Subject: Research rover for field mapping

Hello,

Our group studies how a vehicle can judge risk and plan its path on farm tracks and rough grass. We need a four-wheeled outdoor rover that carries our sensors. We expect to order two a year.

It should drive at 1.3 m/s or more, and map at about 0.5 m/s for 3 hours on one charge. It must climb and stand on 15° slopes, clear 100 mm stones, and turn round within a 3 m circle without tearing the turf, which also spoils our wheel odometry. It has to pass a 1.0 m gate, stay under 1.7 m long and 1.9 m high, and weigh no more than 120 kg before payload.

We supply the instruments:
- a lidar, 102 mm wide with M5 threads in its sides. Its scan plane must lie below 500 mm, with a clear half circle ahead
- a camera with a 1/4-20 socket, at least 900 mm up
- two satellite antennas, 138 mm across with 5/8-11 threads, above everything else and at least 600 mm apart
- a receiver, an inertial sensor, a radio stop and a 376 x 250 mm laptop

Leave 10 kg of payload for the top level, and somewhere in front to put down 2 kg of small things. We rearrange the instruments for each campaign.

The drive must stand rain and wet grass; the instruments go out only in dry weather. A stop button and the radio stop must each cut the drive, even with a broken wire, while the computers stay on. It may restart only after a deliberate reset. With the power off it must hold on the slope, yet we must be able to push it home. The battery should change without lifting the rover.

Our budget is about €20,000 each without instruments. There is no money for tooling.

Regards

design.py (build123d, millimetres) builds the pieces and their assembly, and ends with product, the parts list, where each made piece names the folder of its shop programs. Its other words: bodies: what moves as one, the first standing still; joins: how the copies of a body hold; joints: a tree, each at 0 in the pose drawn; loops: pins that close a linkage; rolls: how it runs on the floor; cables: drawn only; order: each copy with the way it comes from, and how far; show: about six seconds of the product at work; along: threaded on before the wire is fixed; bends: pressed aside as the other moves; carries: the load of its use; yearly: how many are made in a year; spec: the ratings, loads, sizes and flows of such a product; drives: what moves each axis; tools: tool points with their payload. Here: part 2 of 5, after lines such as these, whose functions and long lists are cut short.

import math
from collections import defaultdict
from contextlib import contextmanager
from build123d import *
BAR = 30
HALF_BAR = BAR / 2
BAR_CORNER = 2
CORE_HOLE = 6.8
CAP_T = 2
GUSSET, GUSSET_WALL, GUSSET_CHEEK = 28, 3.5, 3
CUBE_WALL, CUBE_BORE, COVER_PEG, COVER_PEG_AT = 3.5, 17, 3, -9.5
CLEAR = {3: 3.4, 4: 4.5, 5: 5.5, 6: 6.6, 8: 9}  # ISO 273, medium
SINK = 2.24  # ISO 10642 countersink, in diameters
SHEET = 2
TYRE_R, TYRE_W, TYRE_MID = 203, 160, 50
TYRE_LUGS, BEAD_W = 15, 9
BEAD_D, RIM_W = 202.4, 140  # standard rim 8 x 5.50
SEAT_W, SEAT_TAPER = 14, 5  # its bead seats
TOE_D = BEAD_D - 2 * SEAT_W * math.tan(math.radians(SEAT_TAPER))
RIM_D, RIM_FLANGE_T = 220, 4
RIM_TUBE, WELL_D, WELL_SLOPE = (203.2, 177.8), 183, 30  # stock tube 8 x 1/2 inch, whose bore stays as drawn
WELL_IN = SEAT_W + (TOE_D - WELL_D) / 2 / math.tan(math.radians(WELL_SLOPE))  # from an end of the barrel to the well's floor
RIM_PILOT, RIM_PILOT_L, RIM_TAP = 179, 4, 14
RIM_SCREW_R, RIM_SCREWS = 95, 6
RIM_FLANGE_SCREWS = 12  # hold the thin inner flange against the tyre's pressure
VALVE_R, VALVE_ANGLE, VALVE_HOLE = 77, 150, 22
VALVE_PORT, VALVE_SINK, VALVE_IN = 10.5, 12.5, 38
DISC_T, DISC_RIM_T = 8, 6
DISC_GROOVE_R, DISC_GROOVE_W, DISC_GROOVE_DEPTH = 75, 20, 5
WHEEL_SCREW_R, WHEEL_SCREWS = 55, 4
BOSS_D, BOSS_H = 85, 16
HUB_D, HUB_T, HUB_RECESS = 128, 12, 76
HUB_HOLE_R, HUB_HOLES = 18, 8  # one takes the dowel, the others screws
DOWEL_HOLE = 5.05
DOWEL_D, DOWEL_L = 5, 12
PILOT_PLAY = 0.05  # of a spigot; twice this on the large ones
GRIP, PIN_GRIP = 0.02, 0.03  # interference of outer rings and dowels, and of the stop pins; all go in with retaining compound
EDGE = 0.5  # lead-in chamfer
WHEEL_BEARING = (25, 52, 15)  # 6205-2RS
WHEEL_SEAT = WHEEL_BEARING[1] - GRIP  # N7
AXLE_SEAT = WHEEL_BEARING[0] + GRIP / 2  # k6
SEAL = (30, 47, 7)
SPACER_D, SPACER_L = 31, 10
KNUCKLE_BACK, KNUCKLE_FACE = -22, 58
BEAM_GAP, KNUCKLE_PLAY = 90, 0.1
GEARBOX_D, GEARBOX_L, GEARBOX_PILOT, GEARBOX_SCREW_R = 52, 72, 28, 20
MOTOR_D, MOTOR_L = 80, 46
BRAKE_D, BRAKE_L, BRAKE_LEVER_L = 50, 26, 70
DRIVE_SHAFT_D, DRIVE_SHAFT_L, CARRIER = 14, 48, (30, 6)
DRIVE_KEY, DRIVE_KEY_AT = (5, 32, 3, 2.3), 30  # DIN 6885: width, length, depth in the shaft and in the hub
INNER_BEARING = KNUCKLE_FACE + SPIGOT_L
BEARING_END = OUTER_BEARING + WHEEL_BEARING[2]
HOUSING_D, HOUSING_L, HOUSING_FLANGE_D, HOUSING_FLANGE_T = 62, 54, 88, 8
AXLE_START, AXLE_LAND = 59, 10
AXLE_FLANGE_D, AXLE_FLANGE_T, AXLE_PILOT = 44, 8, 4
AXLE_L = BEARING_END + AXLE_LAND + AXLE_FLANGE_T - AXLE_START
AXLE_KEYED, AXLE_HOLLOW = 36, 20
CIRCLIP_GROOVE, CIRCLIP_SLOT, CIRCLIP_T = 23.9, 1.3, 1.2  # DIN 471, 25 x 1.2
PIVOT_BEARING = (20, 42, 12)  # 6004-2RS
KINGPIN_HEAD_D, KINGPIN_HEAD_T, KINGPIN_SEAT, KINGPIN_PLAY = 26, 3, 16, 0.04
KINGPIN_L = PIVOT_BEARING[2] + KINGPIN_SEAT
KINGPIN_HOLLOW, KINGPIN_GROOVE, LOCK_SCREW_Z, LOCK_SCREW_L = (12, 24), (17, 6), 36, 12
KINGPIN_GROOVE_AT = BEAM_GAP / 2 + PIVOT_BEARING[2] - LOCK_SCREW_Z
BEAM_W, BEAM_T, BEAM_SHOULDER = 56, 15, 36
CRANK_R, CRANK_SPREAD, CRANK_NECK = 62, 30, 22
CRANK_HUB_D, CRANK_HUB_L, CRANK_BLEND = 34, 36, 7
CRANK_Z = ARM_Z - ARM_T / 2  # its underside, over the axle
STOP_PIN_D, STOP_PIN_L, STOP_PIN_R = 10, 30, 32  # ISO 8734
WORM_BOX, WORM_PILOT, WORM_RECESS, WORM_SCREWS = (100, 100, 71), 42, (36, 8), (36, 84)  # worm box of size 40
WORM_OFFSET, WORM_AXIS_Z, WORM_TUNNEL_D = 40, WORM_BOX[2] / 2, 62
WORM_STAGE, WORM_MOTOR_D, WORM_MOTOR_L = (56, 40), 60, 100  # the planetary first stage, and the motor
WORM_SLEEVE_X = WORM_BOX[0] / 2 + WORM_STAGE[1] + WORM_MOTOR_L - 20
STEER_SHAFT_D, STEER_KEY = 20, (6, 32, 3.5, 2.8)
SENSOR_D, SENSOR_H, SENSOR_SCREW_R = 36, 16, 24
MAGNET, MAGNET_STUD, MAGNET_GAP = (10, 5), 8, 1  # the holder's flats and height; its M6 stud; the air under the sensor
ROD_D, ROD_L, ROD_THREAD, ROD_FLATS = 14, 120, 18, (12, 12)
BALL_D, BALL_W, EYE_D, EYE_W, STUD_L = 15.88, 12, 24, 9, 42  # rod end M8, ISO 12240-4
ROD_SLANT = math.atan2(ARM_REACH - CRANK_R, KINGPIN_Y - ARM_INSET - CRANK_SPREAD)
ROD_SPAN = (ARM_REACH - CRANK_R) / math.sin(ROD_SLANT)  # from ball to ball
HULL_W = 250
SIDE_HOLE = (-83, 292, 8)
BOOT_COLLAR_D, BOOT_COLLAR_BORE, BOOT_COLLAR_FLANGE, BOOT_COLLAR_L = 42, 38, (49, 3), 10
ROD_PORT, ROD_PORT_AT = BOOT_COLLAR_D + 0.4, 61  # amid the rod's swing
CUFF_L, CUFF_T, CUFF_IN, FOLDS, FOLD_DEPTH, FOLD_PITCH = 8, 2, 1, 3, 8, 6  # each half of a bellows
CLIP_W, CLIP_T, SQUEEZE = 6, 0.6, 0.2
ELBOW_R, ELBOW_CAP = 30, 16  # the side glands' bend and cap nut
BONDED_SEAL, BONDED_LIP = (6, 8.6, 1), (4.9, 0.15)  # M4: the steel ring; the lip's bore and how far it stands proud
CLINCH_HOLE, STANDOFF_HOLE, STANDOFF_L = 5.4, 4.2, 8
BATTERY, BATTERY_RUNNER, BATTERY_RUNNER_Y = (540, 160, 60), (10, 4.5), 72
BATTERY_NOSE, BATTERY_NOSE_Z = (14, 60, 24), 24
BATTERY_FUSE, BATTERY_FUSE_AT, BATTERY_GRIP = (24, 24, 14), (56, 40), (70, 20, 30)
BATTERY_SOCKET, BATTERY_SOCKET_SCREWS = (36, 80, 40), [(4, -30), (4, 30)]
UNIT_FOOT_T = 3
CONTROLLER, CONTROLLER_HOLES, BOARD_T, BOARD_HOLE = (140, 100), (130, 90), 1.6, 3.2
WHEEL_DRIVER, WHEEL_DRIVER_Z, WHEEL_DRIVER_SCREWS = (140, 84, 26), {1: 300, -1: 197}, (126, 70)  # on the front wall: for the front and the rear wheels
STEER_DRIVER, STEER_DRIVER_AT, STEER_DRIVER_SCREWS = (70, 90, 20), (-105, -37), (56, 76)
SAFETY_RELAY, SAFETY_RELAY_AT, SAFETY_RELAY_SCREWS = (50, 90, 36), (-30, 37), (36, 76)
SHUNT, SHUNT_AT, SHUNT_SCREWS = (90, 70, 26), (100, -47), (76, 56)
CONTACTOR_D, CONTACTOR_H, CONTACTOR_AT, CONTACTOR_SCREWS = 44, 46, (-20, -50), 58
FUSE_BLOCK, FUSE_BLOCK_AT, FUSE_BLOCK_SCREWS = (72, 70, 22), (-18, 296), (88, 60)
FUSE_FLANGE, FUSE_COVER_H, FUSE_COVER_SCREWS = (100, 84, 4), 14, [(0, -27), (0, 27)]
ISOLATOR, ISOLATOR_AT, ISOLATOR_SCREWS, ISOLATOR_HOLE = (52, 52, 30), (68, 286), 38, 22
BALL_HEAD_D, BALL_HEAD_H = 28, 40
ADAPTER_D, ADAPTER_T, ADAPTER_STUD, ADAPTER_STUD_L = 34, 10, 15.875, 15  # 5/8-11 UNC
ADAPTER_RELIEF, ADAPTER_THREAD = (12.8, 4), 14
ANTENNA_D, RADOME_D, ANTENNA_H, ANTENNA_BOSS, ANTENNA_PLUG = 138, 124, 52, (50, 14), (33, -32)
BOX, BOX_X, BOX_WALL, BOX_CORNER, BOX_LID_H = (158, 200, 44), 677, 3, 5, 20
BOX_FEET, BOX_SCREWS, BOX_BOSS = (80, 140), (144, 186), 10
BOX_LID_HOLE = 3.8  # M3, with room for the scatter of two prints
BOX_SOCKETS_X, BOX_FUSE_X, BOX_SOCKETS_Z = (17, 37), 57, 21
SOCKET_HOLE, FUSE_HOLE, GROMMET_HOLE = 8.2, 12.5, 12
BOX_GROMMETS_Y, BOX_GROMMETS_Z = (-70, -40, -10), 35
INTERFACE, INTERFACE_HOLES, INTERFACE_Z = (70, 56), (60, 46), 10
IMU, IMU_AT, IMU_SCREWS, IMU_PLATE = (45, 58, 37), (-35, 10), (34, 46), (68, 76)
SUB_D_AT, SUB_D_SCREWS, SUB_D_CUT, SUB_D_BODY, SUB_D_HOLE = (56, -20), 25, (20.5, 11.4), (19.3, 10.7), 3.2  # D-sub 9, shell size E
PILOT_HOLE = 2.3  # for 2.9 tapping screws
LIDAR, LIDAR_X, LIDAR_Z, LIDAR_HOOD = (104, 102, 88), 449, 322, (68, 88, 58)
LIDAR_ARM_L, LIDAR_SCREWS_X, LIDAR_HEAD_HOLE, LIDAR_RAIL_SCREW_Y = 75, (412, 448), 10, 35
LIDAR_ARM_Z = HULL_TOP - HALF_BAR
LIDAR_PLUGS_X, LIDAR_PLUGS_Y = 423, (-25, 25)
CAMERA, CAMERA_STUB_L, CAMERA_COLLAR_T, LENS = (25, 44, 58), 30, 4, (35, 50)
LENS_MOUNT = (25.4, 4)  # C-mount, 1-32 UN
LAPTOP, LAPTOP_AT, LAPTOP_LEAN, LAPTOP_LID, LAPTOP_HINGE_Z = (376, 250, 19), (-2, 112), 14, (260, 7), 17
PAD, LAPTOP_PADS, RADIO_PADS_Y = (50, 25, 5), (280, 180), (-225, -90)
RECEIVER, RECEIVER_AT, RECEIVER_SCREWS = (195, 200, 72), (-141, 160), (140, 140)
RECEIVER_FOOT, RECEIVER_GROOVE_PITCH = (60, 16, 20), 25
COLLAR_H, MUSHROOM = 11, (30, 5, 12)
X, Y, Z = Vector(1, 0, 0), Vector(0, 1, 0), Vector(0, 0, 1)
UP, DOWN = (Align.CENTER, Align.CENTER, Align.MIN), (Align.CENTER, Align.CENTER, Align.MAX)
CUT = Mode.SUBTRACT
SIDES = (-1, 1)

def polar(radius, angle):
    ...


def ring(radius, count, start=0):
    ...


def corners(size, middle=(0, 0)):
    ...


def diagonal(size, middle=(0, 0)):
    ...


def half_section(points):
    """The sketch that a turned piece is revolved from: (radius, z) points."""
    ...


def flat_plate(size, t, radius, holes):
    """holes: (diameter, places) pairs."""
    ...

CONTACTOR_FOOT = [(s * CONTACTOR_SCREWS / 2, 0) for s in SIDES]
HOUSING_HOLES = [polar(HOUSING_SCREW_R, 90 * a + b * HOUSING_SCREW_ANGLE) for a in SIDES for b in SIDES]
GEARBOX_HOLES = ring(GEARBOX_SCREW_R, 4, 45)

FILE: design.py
def make_tie_rod():
    """The thread at z = 0 is left-handed, so that a spanner on the flats sets the toe."""
    r = ROD_D / 2
    with BuildPart() as rod:
        revolve(half_section([(0, 0), (r - EDGE, 0), (r, EDGE), (r, ROD_L - EDGE), (r - EDGE, ROD_L), (0, ROD_L)]), Axis.Z)
        with Locations((0, 0, 0), (0, 0, ROD_L - ROD_THREAD)):
            Cylinder(4, ROD_THREAD, align=UP, mode=CUT)
        with Locations(*[(s * (ROD_FLATS[0] / 2 + r), 0, ROD_L) for s in SIDES]):
            Box(ROD_D, ROD_D, ROD_FLATS[1], align=DOWN, mode=CUT)
    return rod.part


def make_kingpin():
    """The head bears on z = 0, the pin points to -z."""
    r, head = (PIVOT_BEARING[0] - KINGPIN_PLAY) / 2, KINGPIN_HEAD_D / 2
    with BuildPart() as pin:
        revolve(half_section([(0, -KINGPIN_L), (r - EDGE, -KINGPIN_L), (r, EDGE - KINGPIN_L), (r, 0), (head, 0),
                              (head, KINGPIN_HEAD_T - EDGE), (head - EDGE, KINGPIN_HEAD_T), (0, KINGPIN_HEAD_T)]), Axis.Z)
        with BuildSketch(Plane.XY.offset(-KINGPIN_GROOVE_AT)):  # the lock screw's groove
            Circle(head)
            Circle(KINGPIN_GROOVE[0] / 2, mode=CUT)
        extrude(amount=KINGPIN_GROOVE[1] / 2, both=True, mode=CUT)
        with Locations((0, 0, -KINGPIN_L)):
            Cylinder(KINGPIN_HOLLOW[0] / 2, KINGPIN_HOLLOW[1], align=UP, mode=CUT)
        Hole(3)  # an M6 screw draws the pin
    return pin.part


# ======== Wheel end; each piece lies along z, which points outward

def make_bearing_housing():
    bore, seal, shoulder = WHEEL_SEAT / 2, SEAL[1] / 2, BEARING_END - KNUCKLE_FACE
    rim, nose = HOUSING_FLANGE_D / 2, HOUSING_D / 2
    with BuildPart() as housing:
        revolve(half_section([(bore + EDGE, 0), (rim - EDGE, 0), (rim, EDGE), (rim, HOUSING_FLANGE_T - EDGE), (rim - EDGE, HOUSING_FLANGE_T),
                              (nose, HOUSING_FLANGE_T), (nose, HOUSING_L - EDGE), (nose - EDGE, HOUSING_L), (seal + EDGE, HOUSING_L),
                              (seal, HOUSING_L - EDGE), (seal, shoulder), (bore, shoulder), (bore, EDGE)]), Axis.Z)
        with Locations(*HOUSING_HOLES):
            Hole(CLEAR[6] / 2)
    return housing.part


def make_bearing_spacer():
    with BuildPart() as spacer:
        Cylinder(SPACER_D / 2, SPACER_L, align=UP)
        Hole(WHEEL_BEARING[0] / 2 + 0.1)
    return spacer.part


DOWEL_AT, *HUB_SCREWS = ring(HUB_HOLE_R, HUB_HOLES)


def make_axle():
    seat, land, rim = AXLE_SEAT / 2, SEAL[0] / 2, (AXLE_FLANGE_D - PILOT_PLAY) / 2
    groove, shoulder, back = INNER_BEARING - AXLE_START, BEARING_END - AXLE_START, AXLE_L - AXLE_FLANGE_T
    bore, hollow = DRIVE_SHAFT_D / 2, AXLE_HOLLOW / 2
    with BuildPart() as axle:
        revolve(half_section([(bore + EDGE, 0), (seat - EDGE, 0), (seat, EDGE), (seat, groove - CIRCLIP_SLOT), (CIRCLIP_GROOVE / 2, groove - CIRCLIP_SLOT),
                              (CIRCLIP_GROOVE / 2, groove), (seat, groove), (seat, shoulder), (land - EDGE, shoulder), (land, shoulder + 3 * EDGE),
                              (land, back), (rim, back), (rim, AXLE_L - EDGE), (rim - EDGE, AXLE_L), (hollow, AXLE_L),
                              (hollow, AXLE_KEYED), (bore, AXLE_KEYED), (bore, EDGE)]), Axis.Z)
        Box(bore + DRIVE_KEY[3], DRIVE_KEY[0], AXLE_KEYED, align=(Align.MIN, Align.CENTER, Align.MIN), mode=CUT)
        with Locations((0, 0, AXLE_L)):
            with Locations(*HUB_SCREWS):
                Cylinder(2, AXLE_FLANGE_T, align=DOWN, mode=CUT)
            with Locations(DOWEL_AT):
                Cylinder((DOWEL_D - GRIP) / 2, AXLE_FLANGE_T, align=DOWN, mode=CUT)
    return axle.part


def make_hub():
    """The wheel disc seats on z = 0."""
    rim, boss, recess, pilot = HUB_D / 2, (BOSS_D - 2 * PILOT_PLAY) / 2, HUB_RECESS / 2, AXLE_FLANGE_D / 2
    with BuildPart() as hub:
        revolve(half_section([(0, AXLE_PILOT), (pilot, AXLE_PILOT), (pilot, EDGE), (pilot + EDGE, 0), (recess, 0), (recess, -HUB_T),
                              (rim - EDGE, -HUB_T), (rim, EDGE - HUB_T), (rim, -EDGE), (rim - EDGE, 0), (boss, 0),
                              (boss, BOSS_H - 1), (boss - 1, BOSS_H), (0, BOSS_H)]), Axis.Z)
        with PolarLocations(WHEEL_SCREW_R, WHEEL_SCREWS):
            Hole(4)
        with Locations((0, 0, BOSS_H)):
            with Locations(*HUB_SCREWS):
                CounterSinkHole(CLEAR[4] / 2, SINK * 4 / 2, counter_sink_angle=90)
            with Locations(DOWEL_AT):
                Hole(DOWEL_HOLE / 2)
    return hub.part


def make_wheel_disc():
    """Its back lies on z = 0."""
    rim, bore, spigot, step = RIM_D / 2, BOSS_D / 2, (RIM_PILOT - 2 * PILOT_PLAY) / 2, DISC_T - DISC_RIM_T
    with BuildPart() as disc:
        revolve(half_section([(bore + EDGE, 0), (spigot - EDGE, 0), (spigot, EDGE), (spigot, step), (rim - EDGE, step), (rim, step + EDGE),
                              (rim, DISC_T - 1), (rim - 1, DISC_T), (bore, DISC_T), (bore, EDGE)]), Axis.Z)
        with BuildSketch():
            Circle(DISC_GROOVE_R + DISC_GROOVE_W / 2)
            Circle(DISC_GROOVE_R - DISC_GROOVE_W / 2, mode=CUT)
        extrude(amount=DISC_GROOVE_DEPTH, mode=CUT)
        with Locations((0, 0, DISC_T)):
            for radius, count, d in ((WHEEL_SCREW_R, WHEEL_SCREWS, 8), (RIM_SCREW_R, RIM_SCREWS, 5)):
                with PolarLocations(radius, count):
                    CounterSinkHole(CLEAR[d] / 2, SINK * d / 2, counter_sink_angle=90)
            with Locations(polar(VALVE_R, VALVE_ANGLE)):
                Hole(VALVE_HOLE / 2)
    return disc.part


def rim_profile():
    """Lead-in, bead seat and the well's flank: (diameter, z) points from an end of the barrel."""
    return [(BEAD_D - 2 * EDGE, 0), (BEAD_D - (BEAD_D - TOE_D) * EDGE / SEAT_W, -EDGE), (TOE_D, -SEAT_W), (WELL_D, -WELL_IN)]


def make_rim_barrel():
    """The end toward the disc lies on z = 0. The well lets the inner bead over the outer seat."""
    bore, pilot = RIM_TUBE[1] / 2, RIM_PILOT / 2
    half = [(d / 2, z) for d, z in rim_profile()]
    with BuildPart() as barrel:
        revolve(half_section([(pilot + EDGE, 0), *half, *[(r, -RIM_W - z) for r, z in reversed(half)], (bore, -RIM_W),
                              (bore, -RIM_PILOT_L), (pilot, -RIM_PILOT_L), (pilot, -EDGE)]), Axis.Z)
        for top, count in ((0, RIM_SCREWS), (RIM_TAP - RIM_W, RIM_FLANGE_SCREWS)):
            with Locations((0, 0, top)):
                with PolarLocations(RIM_SCREW_R, count):
                    Cylinder(2.5, RIM_TAP, align=DOWN, mode=CUT)
        with Locations(Plane((*polar(WELL_D / 2, VALVE_ANGLE), -VALVE_IN), z_dir=polar(1, VALVE_ANGLE))):
            CounterSinkHole(VALVE_PORT / 2, VALVE_SINK / 2, WELL_D / 4, counter_sink_angle=90)
    return barrel.part


def make_rim_flange():
    """Holds the inner bead, as the disc holds the outer."""
    with BuildPart() as rim:
        add(make_ring(RIM_PILOT, RIM_D, RIM_FLANGE_T))
        with PolarLocations(RIM_SCREW_R, RIM_FLANGE_SCREWS):
            Hole(CLEAR[5] / 2)
    return rim.part


def make_antenna_adapter():
    """Screws on the ball head's M6 stud; its own stud is 5/8-11 UNC."""
    rim, stud, neck, top = ADAPTER_D / 2, ADAPTER_STUD / 2, ADAPTER_RELIEF[0] / 2, ADAPTER_T + ADAPTER_STUD_L
    with BuildPart() as adapter:
        revolve(half_section([(0, 0), (rim - EDGE, 0), (rim, EDGE), (rim, ADAPTER_T - EDGE), (rim - EDGE, ADAPTER_T), (neck, ADAPTER_T),
                              (neck, ADAPTER_T + ADAPTER_RELIEF[1]), (stud, ADAPTER_T + ADAPTER_RELIEF[1]), (stud, top - 1.5), (stud - 1.5, top), (0, top)]), Axis.Z)
        Cylinder(3, ADAPTER_THREAD, align=UP, mode=CUT)
    return adapter.part


# ======== Interface box and circuit boards

def make_interface_box():
    length, width, height = BOX
    with BuildPart() as box:
        with BuildSketch():
            RectangleRounded(length, width, BOX_CORNER)
        extrude(amount=height)
        with BuildSketch(Plane.XY.offset(BOX_WALL)):
            RectangleRounded(length - 2 * BOX_WALL, width - 2 * BOX_WALL, BOX_CORNER - BOX_WALL)
            with Locations(*corners(BOX_SCREWS)):
                RectangleRounded(BOX_BOSS, BOX_BOSS, 2, mode=CUT)
        extrude(amount=height, mode=CUT)
        with Locations(*[(x, y, height) for x, y in corners(BOX_SCREWS)]):
            Cylinder(2, 9, align=DOWN, mode=CUT)  # M3 heat-set inserts
        with Locations(*corners(INTERFACE_HOLES)):
            Cylinder(3.5, INTERFACE_Z, align=UP)
        with Locations(*[(x, y, INTERFACE_Z) for x, y in corners(INTERFACE_HOLES)]):
            Cylinder(PILOT_HOLE / 2, INTERFACE_Z - 1.5, align=DOWN, mode=CUT)
        with Locations(*corners(BOX_FEET)):
            Hole(CLEAR[4] / 2)
        with BuildSketch(Plane.XZ.offset(width / 2)):
            with Locations(*[(x, BOX_SOCKETS_Z) for x in BOX_SOCKETS_X]):
                Circle(SOCKET_HOLE / 2 + 0.1)
            with Locations((BOX_FUSE_X, BOX_SOCKETS_Z)):
                Circle(FUSE_HOLE / 2)
        extrude(amount=-BOX_WALL, mode=CUT)
        with BuildSketch(Plane.YZ.offset(-length / 2)):
            with Locations(*[(y, BOX_GROMMETS_Z) for y in BOX_GROMMETS_Y]):
                Circle(GROMMET_HOLE / 2)
        extrude(amount=BOX_WALL, mode=CUT)
    return box.part


SUB_D_HOLES = [(SUB_D_AT[0] + s * SUB_D_SCREWS / 2, SUB_D_AT[1]) for s in SIDES]


def make_interface_lid():
    length, width, _ = BOX
    inside = BOX_LID_H - BOX_WALL
    with BuildPart() as lid:
        with BuildSketch():
            RectangleRounded(length, width, BOX_CORNER)
        extrude(amount=BOX_LID_H)
        chamfer(lid.edges().group_by(Axis.Z)[-1], 1)
        chamfer(lid.edges().group_by(Axis.Z)[0], EDGE)
        with BuildSketch():
            RectangleRounded(length - 2 * BOX_WALL, width - 2 * BOX_WALL, BOX_CORNER - BOX_WALL)
            with Locations(*corners(BOX_SCREWS)):
                RectangleRounded(BOX_BOSS, BOX_BOSS, 2, mode=CUT)
        extrude(amount=inside, mode=CUT)
        with BuildSketch(Plane.XY.offset(inside)):
            with Locations(SUB_D_AT):
                RectangleRounded(*SUB_D_CUT, 2)
                SlotCenterToCenter(SUB_D_SCREWS, SUB_D_HOLE)
        extrude(amount=BOX_WALL, mode=CUT)
        with Locations((0, 0, BOX_LID_H)):
            with Locations(*corners(BOX_SCREWS)):
                CounterBoreHole(BOX_LID_HOLE / 2, 3.2, 6)
            with Locations(*corners(IMU_SCREWS, IMU_AT)):
                Hole(CLEAR[3] / 2)
    return lid.part


def make_controller_board():
    return flat_plate(CONTROLLER, BOARD_T, 3, [(BOARD_HOLE, corners(CONTROLLER_HOLES))])


def make_interface_board():
    return flat_plate(INTERFACE, BOARD_T, 3, [(BOARD_HOLE, corners(INTERFACE_HOLES))])


# ======== Standard parts

BUTTON_HEADS = {3: (5.7, 1.65, 2), 4: (7.6, 2.2, 2.5), 5: (9.5, 2.75, 3), 6: (10.5, 3.3, 4), 8: (14, 4.4, 5)}  # ISO 7380: across, high, key
CAP_HEADS = {3: (5.5, 3, 2.5), 4: (7, 4, 3), 5: (8.5, 5, 4), 6: (10, 6, 5), 8: (13, 8, 6)}  # ISO 4762
SUNK_KEYS = {4: 2.5, 5: 3, 8: 5}  # ISO 10642


def socket_screw(d, length, head, key):
    """head: its half section from the shank up to the top."""
    top = head[-1][1]
    with BuildPart() as screw:
        revolve(half_section([(0, -length), (0.4 * d, -length), (d / 2, 0.1 * d - length), *head, (0, top)]), Axis.Z)
        with BuildSketch(Plane.XY.offset(top)):
            RegularPolygon(key / 2, 6, major_radius=False)
        extrude(amount=-0.35 * d, mode=CUT)
    return screw.part


def make_button_screw(d, length):
    across, high, key = BUTTON_HEADS[d]
    return socket_screw(d, length, [(d / 2, 0), (across / 2, 0), (across / 2, 0.15 * high), (0.4 * across, 0.62 * high), (0.62 * key, high)], key)


def make_cap_screw(d, length):
    across, high, key = CAP_HEADS[d]
    return socket_screw(d, length, [(d / 2, 0), (across / 2, 0), (across / 2, 0.9 * high), (0.45 * across, high)], key)


def make_countersunk_screw(d, length):
    return socket_screw(d, length, [(d / 2, -0.62 * d), (SINK * d / 2, 0)], SUNK_KEYS[d])


def make_set_screw(d, length):
    return socket_screw(d, length, [(d / 2, 0)], d / 2)


def make_tapping_screw(length):
    with BuildPart() as screw:
        revolve(half_section([(0, -length), (0.3, -length), (1.45, 2.3 - length), (1.45, 0), (2.75, 0), (2.75, 1.4), (1.8, 2.4), (0, 2.4)]), Axis.Z)
        with Locations((0, 0, 2.4)):
            Box(3, 0.7, 1.4, align=DOWN, mode=CUT)
            Box(0.7, 3, 1.4, align=DOWN, mode=CUT)
    return screw.part


def make_ring(bore, outside, height):
    with BuildPart() as part:
        Cylinder(outside / 2, height, align=UP)
        Hole(bore / 2)
    return part.part


def make_nut(d, flats, height):
    with BuildPart() as nut:
        with BuildSketch():
            RegularPolygon(flats / 2, 6, major_radius=False)
            Circle(d / 2, mode=CUT)
        extrude(amount=height)
    return nut.part


def make_lock_nut():  # ISO 7040 M8
    with BuildPart() as nut:
        add(make_nut(8, 13, 6.8))
        revolve(half_section([(4, 6.8), (6.1, 6.8), (5.2, 9.2), (4, 9.2)]), Axis.Z)
    return nut.part


def make_press_nut():  # self-clinching, M4
    with BuildPart() as nut:
        revolve(half_section([(2, -0.9), (CLINCH_HOLE / 2, -0.9), (CLINCH_HOLE / 2, 0), (3.95, 0), (3.95, 2), (2, 2)]), Axis.Z)
    return nut.part


def make_insert():
    with BuildPart() as insert:
        Cylinder(2, 6, align=DOWN)
        Hole(1.5)
    return insert.part


def make_dowel(d, length):
    with BuildPart() as pin:
        Cylinder(d / 2, length, align=UP)
        chamfer(pin.edges().filter_by(GeomType.CIRCLE), d / 10)
    return pin.part


def make_stop_pin():  # ISO 8734; its lead points down
    r, lead = STOP_PIN_D / 2, 2
    with BuildPart() as pin:
        revolve(half_section([(0, 0), (r - 0.5, 0), (r, lead), (r, STOP_PIN_L), (0, STOP_PIN_L)]), Axis.Z)
        fillet(pin.edges().group_by(Axis.Z)[-1].filter_by(GeomType.CIRCLE), 0.8)
    return pin.part


def make_key(key):
    with BuildPart() as part:
        with BuildSketch():
            SlotOverall(key[1], key[0])
        extrude(amount=key[0])
    return part.part


def make_slot_nut(d):
    """Hammer nut for slot 8: its shoulders lie on z = 0, the slot runs along x."""
    wide, long, thick, bevel, neck = 7.8, 16, 4.2, 1.8, 1.6
    with BuildPart() as nut:
        with BuildSketch(Plane.YZ):
            Polygon((-long / 2, 0), (-long / 2, bevel - thick), (bevel - long / 2, -thick), (long / 2 - bevel, -thick), (long / 2, bevel - thick), (long / 2, 0), align=None)
        extrude(amount=wide / 2, both=True)
        for size, height, mode in ((long, -thick, Mode.INTERSECT), (wide, neck, Mode.ADD)):
            with BuildSketch() as plan:
                Rectangle(wide, size)
                fillet([v for v in plan.vertices() if v.X * v.Y > 0], 0.45 * wide)  # two round corners let it turn one way
            extrude(amount=height, mode=mode)
        Hole(d / 2)
    return nut.part


def make_end_cap():
    with BuildPart() as cap:
        with BuildSketch():
            RectangleRounded(BAR, BAR, BAR_CORNER)
        extrude(amount=CAP_T)
        chamfer(cap.edges().group_by(Axis.Z)[-1], EDGE)
        Cylinder(CORE_HOLE / 2 + 0.04, 8, align=DOWN)
    return cap.part


def make_gusset(d):
    """Its corner lies on the y axis, its legs along x and z."""
    toe = GUSSET_WALL
    with BuildPart() as gusset:
        with BuildSketch(Plane.XZ):
            Polygon((0, 0), (GUSSET, 0), (GUSSET, toe), (toe, GUSSET), (0, GUSSET), align=None)
        extrude(amount=GUSSET / 2, both=True)
        with Locations((toe, 0, toe)):
            Box(GUSSET, GUSSET - 2 * GUSSET_CHEEK, GUSSET, align=(Align.MIN, Align.CENTER, Align.MIN), mode=CUT)
        with Locations(Plane((HALF_BAR, 0, 0), z_dir=Z), Plane((0, 0, HALF_BAR), z_dir=X)):
            Cylinder(CLEAR[d] / 2, toe, align=UP, mode=CUT)
    return gusset.part


def make_corner_cube():
    """Bars meet its faces at -x, -y and -z; their screws go in through the other three."""
    with BuildPart() as cube:
        Box(BAR, BAR, BAR)
        fillet(cube.edges(), 1)
        with Locations(*[Plane(way * HALF_BAR, z_dir=way) for way in (X, Y, Z)]):
            CounterBoreHole(CLEAR[8] / 2, CUBE_BORE / 2, BAR - CUBE_WALL)
    return cube.part


def make_cube_cap():
    with BuildPart() as cap:
        revolve(half_section([(0, -3), (CUBE_BORE / 2 + 0.04, -3), (CUBE_BORE / 2 + 0.04, 0), (CUBE_BORE / 2 + 0.5, 0), (CUBE_BORE / 2, 0.8), (0, 1.2)]), Axis.Z)
    return cap.part


def quarter_round(radius, inset, y):
    with BuildSketch(Plane.XZ.offset(-y)) as sketch:
        with Locations((-HALF_BAR, -HALF_BAR)):
            Circle(radius)
        with Locations((inset - HALF_BAR, inset - HALF_BAR)):
            Rectangle(BAR, BAR, align=(Align.MIN, Align.MIN), mode=Mode.INTERSECT)
    return sketch.sketch


def make_round_corner():
    with BuildPart() as corner:
        extrude(quarter_round(BAR, 0, HALF_BAR), amount=BAR)
        extrude(quarter_round(BAR + 1, CUBE_WALL, HALF_BAR), amount=BAR - CUBE_WALL, mode=CUT)
        with Locations(*[Plane(way * HALF_BAR, z_dir=way) for way in (X, Y, Z)]):
            Hole(CLEAR[8] / 2)
        with Locations(Plane((COVER_PEG_AT, 0, COVER_PEG_AT), z_dir=Y)):
            Hole(COVER_PEG / 2)
    return corner.part


def make_corner_cover():
    with BuildPart() as cover:
        extrude(quarter_round(BAR, CUBE_WALL, HALF_BAR), amount=BAR - CUBE_WALL)
        extrude(quarter_round(BAR - 1.2, 0, HALF_BAR - 2), amount=BAR, mode=CUT)
        with Locations(Plane((COVER_PEG_AT, 0, COVER_PEG_AT), z_dir=Y)):
            Cylinder(COVER_PEG / 2, BAR - 2)
        with BuildSketch(Plane.XZ.offset(-HALF_BAR)):  # the slot runs on round the corner
            with Locations((-HALF_BAR, -HALF_BAR)):
                SlotArc(Edge.make_circle(0.7 * BAR, start_angle=22, end_angle=68), 5)
        extrude(amount=1.2, mode=CUT)
    return cover.part


def make_inner_ring(bearing):
    bore, outside, width = bearing
    return make_ring(bore, bore + 0.32 * (outside - bore), width)


def make_outer_ring(bearing):
    """With its balls and seals, which stand a little back from the faces."""
    bore, outside, width = bearing
    inner, land = (bore + 0.32 * (outside - bore)) / 2 + 0.1, outside / 2 - 0.14 * (outside - bore)
    with BuildPart() as part:
        revolve(half_section([(inner, 0.4), (land, 0.4), (land, 0), (outside / 2, 0), (outside / 2, width), (land, width), (land, width - 0.4), (inner, width - 0.4)]), Axis.Z)
    return part.part


def make_shaft_seal():
    """The air side lies on z = 0."""
    r, h, w = SEAL[0] / 2, (SEAL[1] - SEAL[0]) / 2, SEAL[2]
    case = [(0.93, 0), (1, 0.1), (1, 0.9), (0.93, 1), (0.76, 1), (0.72, 0.95), (0.72, 0.28)]
    lips = [(0.3, 0.28), (0.25, 0.42), (0.4, 0.6), (0.36, 0.88), (0.23, 0.95), (0, 0.72), (0.2, 0.28), (0, 0.1), (0, 0.04), (0.22, 0)]
    with BuildPart() as seal:
        revolve(half_section([(r + a * h, b * w) for a, b in case] + [(r + a * w, b * w) for a, b in lips]), Axis.Z)
    return seal.part


def make_circlip():
    inner, lug = CIRCLIP_GROOVE / 2, 4.4
    with BuildPart() as clip:
        with BuildSketch():
            with Locations((0, 0.6)):
                Circle(inner + 2.4)
            Rectangle(12.2, inner + lug, align=(Align.CENTER, Align.MAX))
            Circle(inner + lug, mode=Mode.INTERSECT)
            Circle(inner, mode=CUT)
            Rectangle(4.2, 2 * inner, align=(Align.CENTER, Align.MAX), mode=CUT)
            with Locations((-4.1, -13.7), (4.1, -13.7)):
                Circle(1, mode=CUT)
        extrude(amount=CIRCLIP_T)
    return clip.part


def make_rod_end():
    """The ball's bore runs along y, the stud along -z."""
    with BuildPart() as body:
        Cylinder(EYE_D / 2, EYE_W, rotation=(90, 0, 0))
        chamfer(body.edges().filter_by(GeomType.CIRCLE), 1)
        revolve(half_section([(0, -10), (4.4, -10), (4.4, -13), (4, -17), (4, 1 - STUD_L), (3.2, -STUD_L), (0, -STUD_L)]), Axis.Z)
        Sphere(BALL_D / 2 + 0.03, rotation=(90, 0, 0), mode=CUT)
    return body.part


def make_rod_ball():
    with BuildPart() as ball:
        Sphere(BALL_D / 2)
        Box(BALL_D + 1, BALL_D + 1, BALL_W, mode=Mode.INTERSECT)
        Hole(4)
    return ball.part


def folds(first, last, start, end):
    """(radius, z) points inside a half of the bellows, from the root at start to that at end."""
    steps = 2 * FOLDS
    return [(first + (last - first) * k / steps + FOLD_DEPTH * (k % 2), start + (end - start) * k / steps) for k in range(steps + 1)]


# A bellows is one moulding, whose folds close to 22 and open to 75. It is drawn as two halves, on the wall and on the rod
BELLOWS_WAIST = (BOOT_COLLAR_D + ROD_D) / 4 - 2
BELLOWS_ROD_L = CUFF_L + 1 + FOLDS * FOLD_PITCH


def make_bellows_wall_half():
    """Its cuff begins on z = 0, at the wall, and its folds lean to +x, where the rod stands."""
    wide, start, along = BOOT_COLLAR_D / 2 - SQUEEZE, BOOT_COLLAR_L + 1, (ROD_SPAN - ROD_L) / 2 + CUFF_IN + BELLOWS_ROD_L
    skew, end = CRANK_R + along * math.sin(ROD_SLANT) - ROD_PORT_AT, HULL_W / 2 - SHEET - CRANK_SPREAD - along * math.cos(ROD_SLANT)
    inside = [(wide, 0), (wide, start), *folds(wide - 4, BELLOWS_WAIST, start, end)[1:]]
    with BuildPart() as half:
        for wall, mode in ((CUFF_T, Mode.ADD), (0, CUT)):
            for r, z in inside:
                share = max(0, z - start) / (end - start)
                with BuildSketch(Plane((share * skew, 0, z), x_dir=X).rotated((0, -share * math.degrees(ROD_SLANT), 0))):
                    Circle(r + wall)
            loft(ruled=True, mode=mode)
    return half.part


def make_bellows_rod_half():
    """Its cuff begins on z = 0."""
    narrow = ROD_D / 2 - SQUEEZE
    inside = [(narrow, 0), *folds(narrow, BELLOWS_WAIST, CUFF_L + 1, BELLOWS_ROD_L)]
    with BuildPart() as half:
        revolve(half_section([*inside, *[(r + CUFF_T, z) for r, z in reversed(inside)]]), Axis.Z)
    return half.part


def make_hose_clip(seat):
    """On a cuff over a seat of this diameter; its screw lies at +x."""
    bore = seat + 2 * CUFF_T - 4 * SQUEEZE
    with BuildPart() as clip:
        Cylinder(bore / 2 + CLIP_T, CLIP_W)
        with Locations((bore / 2 + 2.5, 0, 0)):
            Box(5, 8, CLIP_W)
            Cylinder(2, 13, rotation=(90, 0, 0))
        Hole(bore / 2)
    return clip.part


def make_gland():
    with BuildPart() as gland:
        add(make_nut(10, 19, 5.5))
        revolve(half_section([(5, -7), (7.3, -7), (8, -6.3), (8, 7), (9.4, 7), (9.4, 17), (8.4, 21), (6.2, 23), (5, 23)]), Axis.Z)
    return gland.part

def make_elbow_gland():
    """Its thread points to -z, its mouth to +x."""
    with BuildPart() as gland:
        add(make_nut(10, 19, 5.5))
        revolve(half_section([(5, -7), (7.3, -7), (8, -6.3), (8, 0), (5, 0)]), Axis.Z)
        bend = Axis((ELBOW_R, 0, 0), Y)
        with BuildSketch():
            Circle(7.5)
        revolve(axis=bend, revolution_arc=90)
        with BuildSketch():
            Circle(5)
        revolve(axis=bend, revolution_arc=90, mode=CUT)
        with BuildSketch(Plane.XZ):
            with Locations((ELBOW_R, ELBOW_R)):
                Polygon((0, 5), (ELBOW_CAP, 5), (ELBOW_CAP, 6.2), (ELBOW_CAP - 2, 8.4), (ELBOW_CAP - 6, 9.4), (0, 9.4), align=None)
        revolve(axis=Axis((0, 0, ELBOW_R), X))
    return gland.part


def make_grommet():
    with BuildPart() as grommet:
        r = GROMMET_HOLE / 2
        revolve(half_section([(4, 2), (r + 1, 2), (r + 2, 0), (r, 0), (r, -BOX_WALL), (r + 0.9, -BOX_WALL), (r - 0.5, -BOX_WALL - 2), (4, -BOX_WALL - 2)]), Axis.Z)
    return grommet.part


def make_blind_grommet():
    with BuildPart() as grommet:
        r = SIDE_HOLE[2] / 2
        revolve(half_section([(0, 1), (r + 0.5, 1), (r + 1, 0), (r + 0.2, 0), (r + 0.2, -SHEET), (r + 0.9, -SHEET), (r - 0.5, -SHEET - 2), (0, -SHEET - 2)]), Axis.Z)
    return grommet.part


def make_bonded_seal_lip():
    (bore, proud), web, t = BONDED_LIP, BONDED_SEAL[0] / 2, BONDED_SEAL[2]
    crest = (bore / 2 + web) / 2
    with BuildPart() as lip:
        revolve(half_section([(bore / 2, 0), (crest, -proud), (web, 0), (web, t), (crest, t + proud), (bore / 2, t)]), Axis.Z)
    return lip.part


def make_pad():
    with BuildPart() as pad:
        Box(*PAD, align=UP)
    return pad.part


# ======== Tyre

def make_tyre():
    """Lug tyre 16 x 6.50-8 about z; seen from +z its lugs run clockwise toward the crown."""
    bead, toe, half, wide, crown = BEAD_D / 2, TOE_D / 2, RIM_W / 2, TYRE_W / 2, TYRE_R - 17
    foot, tip = 140, TYRE_R + 3

    def lug_plan(radius, width):
        spine = [(0, wide + 4), (-20, 42), (-66, -3)]
        with BuildSketch(Plane.YZ.offset(radius)) as plan:
            with BuildLine():
                lead = [(t - width * f, z) for (t, z), f in zip(spine, (0.6, 0.6, 0.55))]
                trail = [(t + width * f, z - drop) for (t, z), f, drop in zip(spine, (0.6, 0.6, 0.45), (0, 0, 5))]
                ThreePointArc(*lead)
                Line(lead[2], trail[2])
                ThreePointArc(*trail[::-1])
                Line(trail[0], lead[0])
            make_face()
        return plan.sketch

    with BuildPart() as lug:
        loft([lug_plan(foot, 27), lug_plan(tip, 16)], ruled=True)
        with BuildSketch(Plane.XZ):  # the tread's outline over the lugs
            with BuildLine():
                Polyline((TYRE_R - 11, -wide + 4), (156, -wide + 0.5), (150, -wide + 8), (150, wide - 8), (156, wide - 0.5), (TYRE_R - 11, wide - 4))
                ThreePointArc((TYRE_R - 11, wide - 4), (TYRE_R, 0), (TYRE_R - 11, -wide + 4))
            make_face()
        revolve(axis=Axis.Z, mode=Mode.INTERSECT)
        with Locations((174, -0.5, wide)):
            Box(20, 6, 9, mode=CUT)  # the dimple in the lug's shoulder
    with BuildPart() as tyre:
        with BuildSketch(Plane.XZ):
            with BuildLine():
                for s in SIDES:
                    Polyline((toe, 0), (toe, s * (half - SEAT_W)), (bead, s * half), (RIM_D / 2 + 1, s * half))
                    ThreePointArc((RIM_D / 2 + 1, s * half), (138, s * wide), (152, s * (wide - 2.5)))
                    Polyline((152, s * (wide - 2.5)), (153, s * (wide - 1.5)), (155, s * (wide - 3.5)))  # the rib round the sidewall
                    ThreePointArc((155, s * (wide - 3.5)), (171, s * (wide - 14)), (crown - 6, s * (wide - 30)))
                ThreePointArc((crown - 6, wide - 30), (crown, 0), (crown - 6, 30 - wide))
            make_face()
        revolve(axis=Axis.Z)
        rows = (lug.part, mirror(lug.part, Plane.XY, mode=Mode.PRIVATE))
        add([rows[k % 2].transformed((0, 0, 180 * k / TYRE_LUGS)) for k in range(2 * TYRE_LUGS)], clean=False)
        revolve(tube_section(0, [(toe - 1, half - BEAD_W)]), Axis.Z, mode=CUT, clean=False)
    return tyre.part


def tube_section(wall, foot):
    """The room inside the tyre, less a wall. foot: its (radius, z) points along the rim."""
    with BuildSketch(Plane.XZ) as sketch:
        half = [*foot, (138, TYRE_W / 2 - 6 - wall), (160 - wall / 2, TYRE_W / 2 - 13 - wall), (174 - wall, 46 - wall / 2), (179 - wall, 18)]
        Polygon(*half, *[(r, -z) for r, z in reversed(half)], align=None)
    return sketch.sketch


def make_inner_tube():
    """Its valve lies at +x and opens to +z."""
    stem, bend, root, half = RIM_W / 2 - VALVE_IN, 8, WELL_D / 2 + 0.5, RIM_W / 2

    def section(wall):
        lift = wall - 0.6
        return tube_section(wall, [(WELL_D / 2 + lift, half - WELL_IN - wall / 2), (TOE_D / 2 + lift, half - SEAT_W - wall / 2), (TOE_D / 2 + wall, half - BEAD_W - wall)])

    with BuildPart() as tube:
        revolve(section(0.4), Axis.Z)
        with BuildLine(Plane.XZ) as path:
            FilletPolyline((root, stem), (VALVE_R, stem), (VALVE_R, half + 4), radius=bend)
        with BuildSketch(Plane.YZ.offset(root)):
            with Locations((0, stem)):
                Circle(3.8)
        sweep(path=path.line)
        with Locations((VALVE_R, 0, half + 2)):
            Cylinder(4.8, 12, align=UP)
        revolve(section(1.6), Axis.Z, mode=CUT)
    return tube.part


# ======== Drives

def make_planetary_gearbox():
    """Its face lies on z = 0, the shaft points to +z."""
    with BuildPart() as box:
        Cylinder(GEARBOX_D / 2, GEARBOX_L, align=DOWN)
        chamfer(box.edges().group_by(Axis.Z)[-1], EDGE)
        Cylinder((GEARBOX_PILOT - PILOT_PLAY) / 2, 3, align=UP)
        with Locations(*GEARBOX_HOLES):
            Cylinder(2, 10, align=DOWN, mode=CUT)
        Cylinder(DRIVE_SHAFT_D / 2 + 0.05, 40, mode=CUT)
        with Locations((0, 0, -20)):
            Cylinder(CARRIER[0] / 2 + 0.1, CARRIER[1] + 0.2, align=UP, mode=CUT)
    return box.part


def make_wheel_motor():
    """Flat brushless motor behind the gearbox; its cable sleeve points to -x."""
    with BuildPart() as motor:
        Cylinder(MOTOR_D / 2, MOTOR_L, align=DOWN)
        chamfer(motor.edges().filter_by(GeomType.CIRCLE), 1.5)
        with Locations(Plane((0, 0, -MOTOR_L / 2), z_dir=-X)):
            Cylinder(7, MOTOR_D / 2 + 6, align=UP)
    return motor.part


def make_motor_can(d, length):
    """The brake or the encoder, stacked behind the motor."""
    with BuildPart() as can:
        Cylinder(d / 2, length, align=DOWN)
        fillet(can.edges().group_by(Axis.Z)[0], 2)
    return can.part


def make_brake_lever():
    """The brake's hand release, a stirrup whose handle points to -x. Thrown over, it stays past centre and the wheel runs free."""
    r = BRAKE_D / 2
    with BuildPart() as lever:
        with BuildSketch():
            Circle(r + 3)
            with Locations((4, 0)):
                Rectangle(BRAKE_D, 2 * BRAKE_D, align=(Align.MIN, Align.CENTER), mode=CUT)
        extrude(amount=4, both=True)
        with Locations(Plane.YZ):
            Cylinder(3, BRAKE_LEVER_L, align=DOWN)
        with Locations((-BRAKE_LEVER_L, 0)):
            Sphere(7)
        Hole(r)
    return lever.part


def keyed_shaft(d, inside, length, key, key_at):
    with BuildPart() as shaft:
        revolve(half_section([(0, -inside), (d / 2, -inside), (d / 2, length - EDGE), (d / 2 - EDGE, length), (0, length)]), Axis.Z)
        with BuildSketch(Plane.YZ.offset(d / 2 - key[2])):
            with Locations((0, key_at)):
                SlotOverall(key[1], key[0], rotation=90)
        extrude(amount=key[0], mode=CUT)
    return shaft.part


def make_drive_shaft():
    with BuildPart() as shaft:
        add(keyed_shaft(DRIVE_SHAFT_D - 0.02, 19.9, DRIVE_SHAFT_L, DRIVE_KEY, DRIVE_KEY_AT))
        with Locations((0, 0, -19.9)):
            Cylinder(CARRIER[0] / 2, CARRIER[1], align=UP)
    return shaft.part


STEER_SHOULDER = BEAM_GAP / 2 + BEAM_T - CRANK_Z - CRANK_HUB_L
STEER_SHAFT_L = STEER_SHOULDER + CRANK_HUB_L - 1
STEER_KEY_AT = STEER_SHOULDER + CRANK_HUB_L / 2 - 0.5


def make_steering_shaft():
    """It leaves the gearbox's face, z = 0, toward +z. Its other end, at -z, is tapped for the sensor's magnet."""
    inside = WORM_BOX[2] - 0.1
    with BuildPart() as shaft:
        add(keyed_shaft(STEER_SHAFT_D - 0.02, inside, STEER_SHAFT_L, STEER_KEY, STEER_KEY_AT))
        with Locations((0, 0, STEER_SHOULDER)):
            Cylinder(13, WORM_RECESS[1] + STEER_SHOULDER - 0.1, align=DOWN)
        with Locations((0, 0, STEER_SHAFT_L)):
            Cylinder(4, 20, align=DOWN, mode=CUT)
        with Locations((0, 0, -inside)):
            Cylinder(3, MAGNET_STUD + 4, align=UP, mode=CUT)
    return shaft.part


def make_worm_gearmotor():
    """Its foot lies on z = 0, the shaft points down; first stage and motor lie along +x."""
    with BuildPart() as unit:
        Box(*WORM_BOX, align=UP)
        fillet(unit.edges().filter_by(Axis.Z), 25)
        chamfer(unit.edges().group_by(Axis.Z)[-1], 3)
        with Locations(Plane((0, WORM_OFFSET, WORM_AXIS_Z), z_dir=X)):
            Cylinder(WORM_TUNNEL_D / 2, WORM_BOX[0] - 2)
            Cylinder(WORM_STAGE[0] / 2, WORM_BOX[0] / 2 + WORM_STAGE[1], align=UP)
            with Locations((0, 0, WORM_BOX[0] / 2 + WORM_STAGE[1])):
                Cylinder(WORM_MOTOR_D / 2, WORM_MOTOR_L, align=UP)
        with Locations((WORM_SLEEVE_X, WORM_OFFSET, WORM_AXIS_Z)):
            Cylinder(6, WORM_MOTOR_D / 2 + 5, align=UP, rotation=(90, 0, 0))
        Cylinder((WORM_PILOT - PILOT_PLAY) / 2, 3, align=DOWN)
        Cylinder(WORM_RECESS[0] / 2, 2 * WORM_RECESS[1], mode=CUT)
        Hole(STEER_SHAFT_D / 2 + 0.05)
        with Locations(*corners(WORM_SCREWS)):
            Cylinder(3, 14, align=UP, mode=CUT)
        with Locations(*[(s * SENSOR_SCREW_R, 0, WORM_BOX[2]) for s in SIDES]):
            Cylinder(2, 8, align=DOWN, mode=CUT)
    return unit.part


def make_angle_sensor():
    with BuildPart() as sensor:
        with BuildSketch():
            SlotCenterToCenter(2 * SENSOR_SCREW_R, 14)
            with GridLocations(2 * SENSOR_SCREW_R, 0, 2, 1):
                Circle(CLEAR[4] / 2, mode=CUT)
        extrude(amount=4)
        Cylinder(SENSOR_D / 2, SENSOR_H, align=UP)
        chamfer(sensor.edges().group_by(Axis.Z)[-1], 2)
        with Locations((0, 0, SENSOR_H / 2)):
            Cylinder(4, SENSOR_D / 2 + 6, align=UP, rotation=(90, 0, 0))
        Cylinder(STEER_SHAFT_D / 2 + MAGNET_GAP, MAGNET[1] + MAGNET_GAP, align=UP, mode=CUT)  # clears the shaft's end too
    return sensor.part


def make_sensor_magnet():
    """A brass holder that seats on the shaft's end, z = 0, with the magnet in its top."""
    with BuildPart() as holder:
        with BuildSketch():
            RegularPolygon(MAGNET[0] / 2, 6, major_radius=False)
        extrude(amount=MAGNET[1] - 1)
        Cylinder(3, MAGNET[1], align=UP)
        Cylinder(3, MAGNET_STUD, align=DOWN)
    return holder.part


# ======== Base electrics

def cased_unit(size, radius, holes, d=4):
    """A case on z = 0 with tapped holes in its underside."""
    with BuildPart() as case:
        with BuildSketch():
            RectangleRounded(size[0], size[1], radius)
        extrude(amount=size[2])
        chamfer(case.edges().group_by(Axis.Z)[-1], 1)
        if holes:
            with Locations(*holes):
                Cylinder(d / 2, 10, align=UP, mode=CUT)
    return case.part


def with_posts(case, height, places, d=9, tall=8):
    """Adds terminal posts on a unit's top."""
    with BuildPart() as unit:
        add(case)
        with Locations(*[(x, y, height) for x, y in places]):
            Cylinder(d / 2, tall, align=UP)
    return unit.part


def flanged_unit(size, screws, posts):
    """A case whose foot stands out at both ends, for two screws from above."""
    with BuildPart() as unit:
        add(flat_plate(size[:2], UNIT_FOOT_T, 3, [(CLEAR[4], diagonal(screws))]))
        add(cased_unit((size[0], screws[1] - 10, size[2]), 3, []))
    return with_posts(unit.part, size[2], posts.values())


POST_H = 8
BATTERY_POSTS = {"plus": (5, 25), "minus": (5, -25)}
WHEEL_DRIVER_POSTS = {"left": (-55, -22), "right": (55, -22), "plus": (18, 22), "minus": (-18, 22), "bus": (0, -22), "safe": (-38, 22)}
STEER_DRIVER_POSTS = {"plus": (24, 0), "minus": (-24, -24), "front": (0, 0), "rear": (24, 24), "bus": (0, 24), "safe": (-24, 24)}
RELAY_POSTS = {"supply": (-12, -24), "loop": (-12, 0), "drivers": (-12, 24), "mirror": (12, -24), "steering": (12, 0), "board": (12, 24)}
SHUNT_POSTS = {"plus": (-36, 0), "minus": (-36, -16)}
FUSE_POSTS = {"in": (26, -10), "deck": (2, 26), "charge": (26, 26),
              "minus": (-26, -28), "drive": (-26, -14), "steer": (-26, 0), "board": (-26, 14), "safety": (-26, 28)}
CONTACTOR_POSTS = {"in": (-13, 0), "out": (0, -13), "coil": (13, 0), "mirror": (0, 13)}
FUSE_SEAT = Plane((BATTERY_FUSE[2] + POST_H + 2, *BATTERY_FUSE_AT), x_dir=Y, z_dir=-X)  # in the battery's back


def make_battery():
    """Its runners lie on z = 0 and its back, with finger grip and fuse, on x = 0; the plug is at its nose."""
    length, width, height = BATTERY
    onward = (Align.MIN, Align.CENTER, Align.CENTER)
    with BuildPart() as battery:
        with Locations((length / 2, 0, BATTERY_RUNNER[1])):
            Box(length, width, height - BATTERY_RUNNER[1], align=UP)
        chamfer(battery.edges().group_by(Axis.X)[-1], 3)
        with Locations(*[(0, s * BATTERY_RUNNER_Y, 0) for s in SIDES]):
            Box(length - 4, *BATTERY_RUNNER, align=(Align.MIN, Align.CENTER, Align.MIN))
        with Locations((length, 0, BATTERY_NOSE_Z)):
            Box(*BATTERY_NOSE, align=onward)
        chamfer(battery.edges().group_by(Axis.X)[-1], 2)
        with Locations((0, -BATTERY_GRIP[0] / 4, BATTERY_FUSE_AT[1] + 4)):
            Box(BATTERY_GRIP[2], *BATTERY_GRIP[:2], align=onward, mode=CUT)
            with Locations((8, 0, -BATTERY_GRIP[1] / 2)):
                Box(BATTERY_GRIP[2] - 8, *BATTERY_GRIP[:2], align=onward, mode=CUT)
        with Locations(FUSE_SEAT):
            Box(BATTERY_FUSE[0] + 4, BATTERY_FUSE[1] + 4, BAR, align=UP, mode=CUT)
            Cylinder(4, 14, align=DOWN, mode=CUT)
    return battery.part


def make_battery_fuse():
    """Its M8 bolt holds it on its seat in the battery's plus line, at z = 0."""
    with BuildPart() as fuse:
        add(with_posts(cased_unit(BATTERY_FUSE, 3, []), BATTERY_FUSE[2], [(0, 0)], 13, POST_H))
        Cylinder(4, 10, align=DOWN)
    return fuse.part


def make_battery_socket():
    """The battery's nose plugs into its face at -x."""
    with BuildPart() as socket:
        add(cased_unit(BATTERY_SOCKET, 3, BATTERY_SOCKET_SCREWS))
        with Locations((-BATTERY_SOCKET[0] / 2, 0, BATTERY_NOSE_Z)):
            Box(*[size + 0.6 for size in BATTERY_NOSE], align=(Align.MIN, Align.CENTER, Align.CENTER), mode=CUT)
    return with_posts(socket.part, BATTERY_SOCKET[2], BATTERY_POSTS.values(), 12, POST_H)


def make_wheel_driver():
    return with_posts(cased_unit(WHEEL_DRIVER, 3, corners(WHEEL_DRIVER_SCREWS)), WHEEL_DRIVER[2], WHEEL_DRIVER_POSTS.values(), 12, POST_H)


def make_steering_driver():
    return flanged_unit(STEER_DRIVER, STEER_DRIVER_SCREWS, STEER_DRIVER_POSTS)


def make_safety_relay():
    return flanged_unit(SAFETY_RELAY, SAFETY_RELAY_SCREWS, RELAY_POSTS)


def make_shunt_regulator():
    return flanged_unit(SHUNT, SHUNT_SCREWS, SHUNT_POSTS)


def make_fuse_block():
    """Its flange seals on the wall's outer face, z = 0; its terminals stand inside the hull, at +z."""
    with BuildPart() as block:
        add(with_posts(cased_unit((*FUSE_BLOCK[:2], FUSE_BLOCK[2] + SHEET), 4, []), FUSE_BLOCK[2] + SHEET, FUSE_POSTS.values()))
        with Locations((0, 0, -FUSE_FLANGE[2])):
            add(flat_plate(FUSE_FLANGE[:2], FUSE_FLANGE[2], 5, [(CLEAR[4], corners(FUSE_BLOCK_SCREWS))]))
            with Locations(*FUSE_COVER_SCREWS):
                Cylinder(2, 10, align=UP, mode=CUT)
    return block.part


def make_fuse_cover():
    with BuildPart() as cover:
        add(cased_unit((*FUSE_BLOCK[:2], FUSE_COVER_H), 5, []))
        with Locations(*FUSE_COVER_SCREWS):
            Hole(CLEAR[4] / 2)
    return cover.part


def make_knurled_screw():
    return panel_socket(12, 6, 4, FUSE_COVER_H + 6, 0)


def make_contactor():
    with BuildPart() as contactor:
        add(flat_plate((CONTACTOR_SCREWS + 14, 24), UNIT_FOOT_T, 6, [(CLEAR[4], CONTACTOR_FOOT)]))
        Cylinder(CONTACTOR_D / 2, CONTACTOR_H, align=UP)
    return with_posts(contactor.part, CONTACTOR_H, CONTACTOR_POSTS.values())


def make_isolator():
    """Its face lies against the wall on z = 0, its terminals stand at +z."""
    with BuildPart() as body:
        add(cased_unit(ISOLATOR, 5, corners((ISOLATOR_SCREWS, ISOLATOR_SCREWS))))
        Cylinder(4, 12, align=UP, mode=CUT)
    return with_posts(body.part, ISOLATOR[2], [(s * 13, 0) for s in SIDES], 10, POST_H)


def make_isolator_knob():
    with BuildPart() as knob:
        Cylinder(4, 16, align=DOWN)
        Cylinder(17, 6, align=UP)
        Box(9, 40, 20, align=UP)
        fillet(knob.edges().group_by(Axis.Z)[-1], 2)
    return knob.part


def panel_socket(head, high, neck, long, bore):
    """The head seats on the panel at z = 0."""
    with BuildPart() as socket:
        Cylinder(head / 2, high, align=UP)
        chamfer(socket.edges().group_by(Axis.Z)[-1], min(1, high / 4))
        Cylinder(neck / 2, long, align=DOWN)
        if bore:
            with Locations((0, 0, high)):
                Cylinder(bore / 2, high + long / 2, align=DOWN, mode=CUT)
    return socket.part


def make_charge_socket():
    return panel_socket(24, 8, 20, 16, 15)


def make_breather():
    return panel_socket(17, 7, 12, 8, 4)


def make_banana_socket():
    return panel_socket(13, 3, 8, 16, 4)


def make_fuse_holder():
    return panel_socket(16, 18, 12, 24, 0)


def make_button_collar():
    return panel_socket(29.5, COLLAR_H, 22, 16, 12)


def make_button_head():
    d, neck, high = MUSHROOM
    with BuildPart() as head:
        with Locations((0, 0, neck)):
            Cylinder(d / 2, high, align=UP)
        fillet(head.edges().group_by(Axis.Z)[-1], high / 3)
        with Locations((0, 0, neck)):
            Cylinder(5.95, neck + 10, align=DOWN)
    return head.part


def make_contact_block():
    """Fixing ring and contacts, behind the panel's back at z = 0."""
    with BuildPart() as block:
        Cylinder(14.5, 14, align=DOWN)
        with Locations((0, 0, -14)):
            Box(29.5, 29.5, 6, align=DOWN)
            Box(20, 38, 31, align=DOWN)
        Cylinder(11, 15, align=DOWN, mode=CUT)
    return block.part


# ======== Instruments

def make_lidar():
    """Its body stands on z = 0 and looks along +x; plugs below."""
    length, width, height = LIDAR
    with BuildPart() as body:
        with BuildSketch(Plane.XZ):
            Polygon((-length / 2, 14), (0, 0), (length / 2, 0), (length / 2 - 2, height), (-length / 2, height), align=None)
        extrude(amount=width / 2, both=True)
        fillet(body.edges().group_by(Axis.X)[-2].filter_by(lambda e: e.length < width - 1), 12)
        for s in SIDES:
            with Locations(*[Plane((x - LIDAR_X, s * width / 2, LIDAR_ARM_Z - LIDAR_Z), z_dir=s * Y) for x in LIDAR_SCREWS_X]):
                Cylinder(2.5, 11, align=DOWN, mode=CUT)
    return body.part


def make_lidar_hood():
    low, high, tall = LIDAR_HOOD
    with BuildPart() as hood:
        revolve(half_section([(0, 0), (low / 2 + 4, 0), (low / 2, 3), (high / 2, tall - 8), (high / 2, tall - 2), (high / 2 - 3, tall), (0, tall)]), Axis.Z)
    return hood.part


def make_lidar_plugs():
    back = -LIDAR[0] / 2
    with BuildPart() as base:
        with BuildSketch(Plane.XZ):
            Polygon((back, 14), (back, -12), (26, -12), (30, 0), (0, 0), align=None)
        extrude(amount=LIDAR[1] / 2 - 5, both=True)
        with Locations(*[(LIDAR_PLUGS_X - LIDAR_X, y, -12) for y in LIDAR_PLUGS_Y]):
            Cylinder(7.5, 36, align=DOWN)  # M12 plugs
    return base.part


def make_camera():
    """It hangs from its 1/4-20 socket at the origin and looks along +x."""
    depth, width, height = CAMERA
    with BuildPart() as camera:
        Box(*CAMERA, align=DOWN)
        chamfer(camera.edges(), 1.5)
        Cylinder(6.35 / 2, 8, align=DOWN, mode=CUT)
        for s in SIDES:  # the case's screws
            with Locations(*[Plane((0, s * width / 2, z - height / 2), z_dir=s * Y) for z in (-20, 0, 20)]):
                CounterBoreHole(0.8, 2, 0.6, 2)
        with Locations(Plane((depth / 2, 0, -height / 2), z_dir=X)):
            Cylinder(LENS_MOUNT[0] / 2, LENS_MOUNT[1] + 2, align=DOWN, mode=CUT)
    return camera.part


def make_lens():
    r, length = LENS[0] / 2, LENS[1]
    with BuildPart() as lens:
        revolve(half_section([(0, 0), (r - 3, 0), (r - 3, 5), (r, 5), (r, 17), (r - 1.5, 17), (r - 1.5, 21), (r, 21), (r, 33), (r - 1.5, 33),
                              (r - 1.5, 38), (r, 40), (r, length), (r - 2, length), (r - 4, length - 5), (0, length - 3)]), Axis.Z)
        Cylinder(LENS_MOUNT[0] / 2, LENS_MOUNT[1], align=DOWN)
        with Locations(*[Plane((0, 0, z), z_dir=Y) for z in (11, 27)]):  # the rings' lock screws
            Cylinder(1.8, r + 4, align=UP)
    return lens.part


def make_thread_adapter():
    with BuildPart() as stud:
        revolve(half_section([(0, -6), (6.35 / 2, -6), (6.35 / 2, 0), (12, 0), (12, CAMERA_COLLAR_T), (4, CAMERA_COLLAR_T), (4, CAMERA_COLLAR_T + 10), (0, CAMERA_COLLAR_T + 10)]), Axis.Z)
    return stud.part


def make_ball_head():
    """Miniature ball head, locked by its wing screw: M8 stud below, M6 stud above."""
    r = BALL_HEAD_D / 2
    with BuildPart() as head:
        revolve(half_section([(0, -14), (4, -14), (4, 0), (r, 0), (r, 22), (r - 2, 28), (r - 6, 31), (3.5, 31), (3.5, BALL_HEAD_H - 2),
                              (7, BALL_HEAD_H - 2), (7, BALL_HEAD_H), (3, BALL_HEAD_H), (3, BALL_HEAD_H + 10), (0, BALL_HEAD_H + 10)]), Axis.Z)
        with Locations(Plane((0, 0, 8), x_dir=Y, z_dir=X)):
            Cylinder(3.5, r + 6, align=UP)
            with Locations((0, 0, r + 4)):
                Box(4, 15, 9, align=UP)
    return head.part


def make_antenna():
    rim, dome, (boss, boss_h) = ANTENNA_D / 2, RADOME_D / 2, ANTENNA_BOSS
    with BuildPart() as antenna:
        with BuildSketch(Plane.XZ):
            with BuildLine():
                Polyline((0, ANTENNA_H), (0, boss_h), (37, boss_h), (rim - 2, 17), (rim, 19), (rim - 1, 21), (dome, 24), (dome - 1, ANTENNA_H - 12))
                RadiusArc((dome - 1, ANTENNA_H - 12), (dome - 7, ANTENNA_H - 5), -7)
                RadiusArc((dome - 7, ANTENNA_H - 5), (0, ANTENNA_H), -310)
            make_face()
        revolve(axis=Axis.Z)
        with BuildSketch():
            RectangleRounded(boss, boss, 5)
        extrude(amount=boss_h, taper=-5)
        Cylinder(ADAPTER_STUD / 2, ADAPTER_STUD_L + 3, align=UP, mode=CUT)
        with Locations((*ANTENNA_PLUG, -4)):
            Cylinder(6, 23, align=UP)  # TNC socket and plug
    return antenna.part


def make_laptop_base():
    """The hinge is at -y."""
    length, _, height = LAPTOP
    with BuildPart() as base:
        add(cased_unit(LAPTOP, 10, []))
        with Locations((0, -38, height)):
            Box(length - 32, 112, 1.5, align=DOWN, mode=CUT)
            with Locations((0, 0, -1.5)):
                with GridLocations(18.8, 18.4, 18, 6):
                    Box(15.5, 15, 1.5, align=UP)
        with Locations((20, 70, height)):
            Box(105, 64, 0.6, align=DOWN, mode=CUT)
    return base.part


def make_laptop_lid():
    """It stands along +z from its hinge; the screen faces +y."""
    tall, thick = LAPTOP_LID
    with BuildPart() as lid:
        with BuildSketch(Plane.XZ):
            RectangleRounded(LAPTOP[0], tall, 10, align=(Align.CENTER, Align.MIN))
        extrude(amount=thick)
        chamfer(lid.edges().group_by(Axis.Y)[0], 2)
        with Locations((0, 0, tall / 2 + 8)):
            Box(345, 2, 194, mode=CUT)
    return lid.part


def make_receiver():
    length, depth, height = RECEIVER
    with BuildPart() as case:
        with BuildSketch(Plane.XZ):
            RectangleRounded(length - 6, height - 3, 12, align=(Align.CENTER, Align.MIN))
        extrude(amount=depth / 2 - 22, both=True)
        with BuildSketch(Plane.XZ):
            with Locations((0, 9)):
                RectangleRounded(length - 24, height - 24, 4, align=(Align.CENTER, Align.MIN))
        extrude(amount=depth / 2 - 3, both=True)
        with Locations(*[Plane((s * (length / 2 - 28), 3 - depth / 2, height / 2), z_dir=-Y) for s in SIDES]):
            Cylinder(5, 2, align=UP)
        with Locations(*corners(RECEIVER_SCREWS)):
            Cylinder(2, 10, align=UP, mode=CUT)
    return case.part


def make_receiver_bumper():
    """Stands on y = 0 toward -y."""
    length, _, height = RECEIVER
    with BuildPart() as bumper:
        with BuildSketch(Plane.XZ):
            RectangleRounded(length, height, 14, align=(Align.CENTER, Align.MIN))
        extrude(amount=22)
        chamfer(bumper.edges().group_by(Axis.Y)[0], 4)
        with BuildSketch(Plane.XZ):
            with Locations((0, 9)):
                RectangleRounded(length - 24, height - 24, 4, align=(Align.CENTER, Align.MIN))
        extrude(amount=22, mode=CUT)
        with Locations((0, 0, height)):
            with GridLocations(RECEIVER_GROOVE_PITCH, 0, 3, 1):
                Cylinder(1.8, 44, rotation=(90, 0, 0), mode=CUT)
    return bumper.part
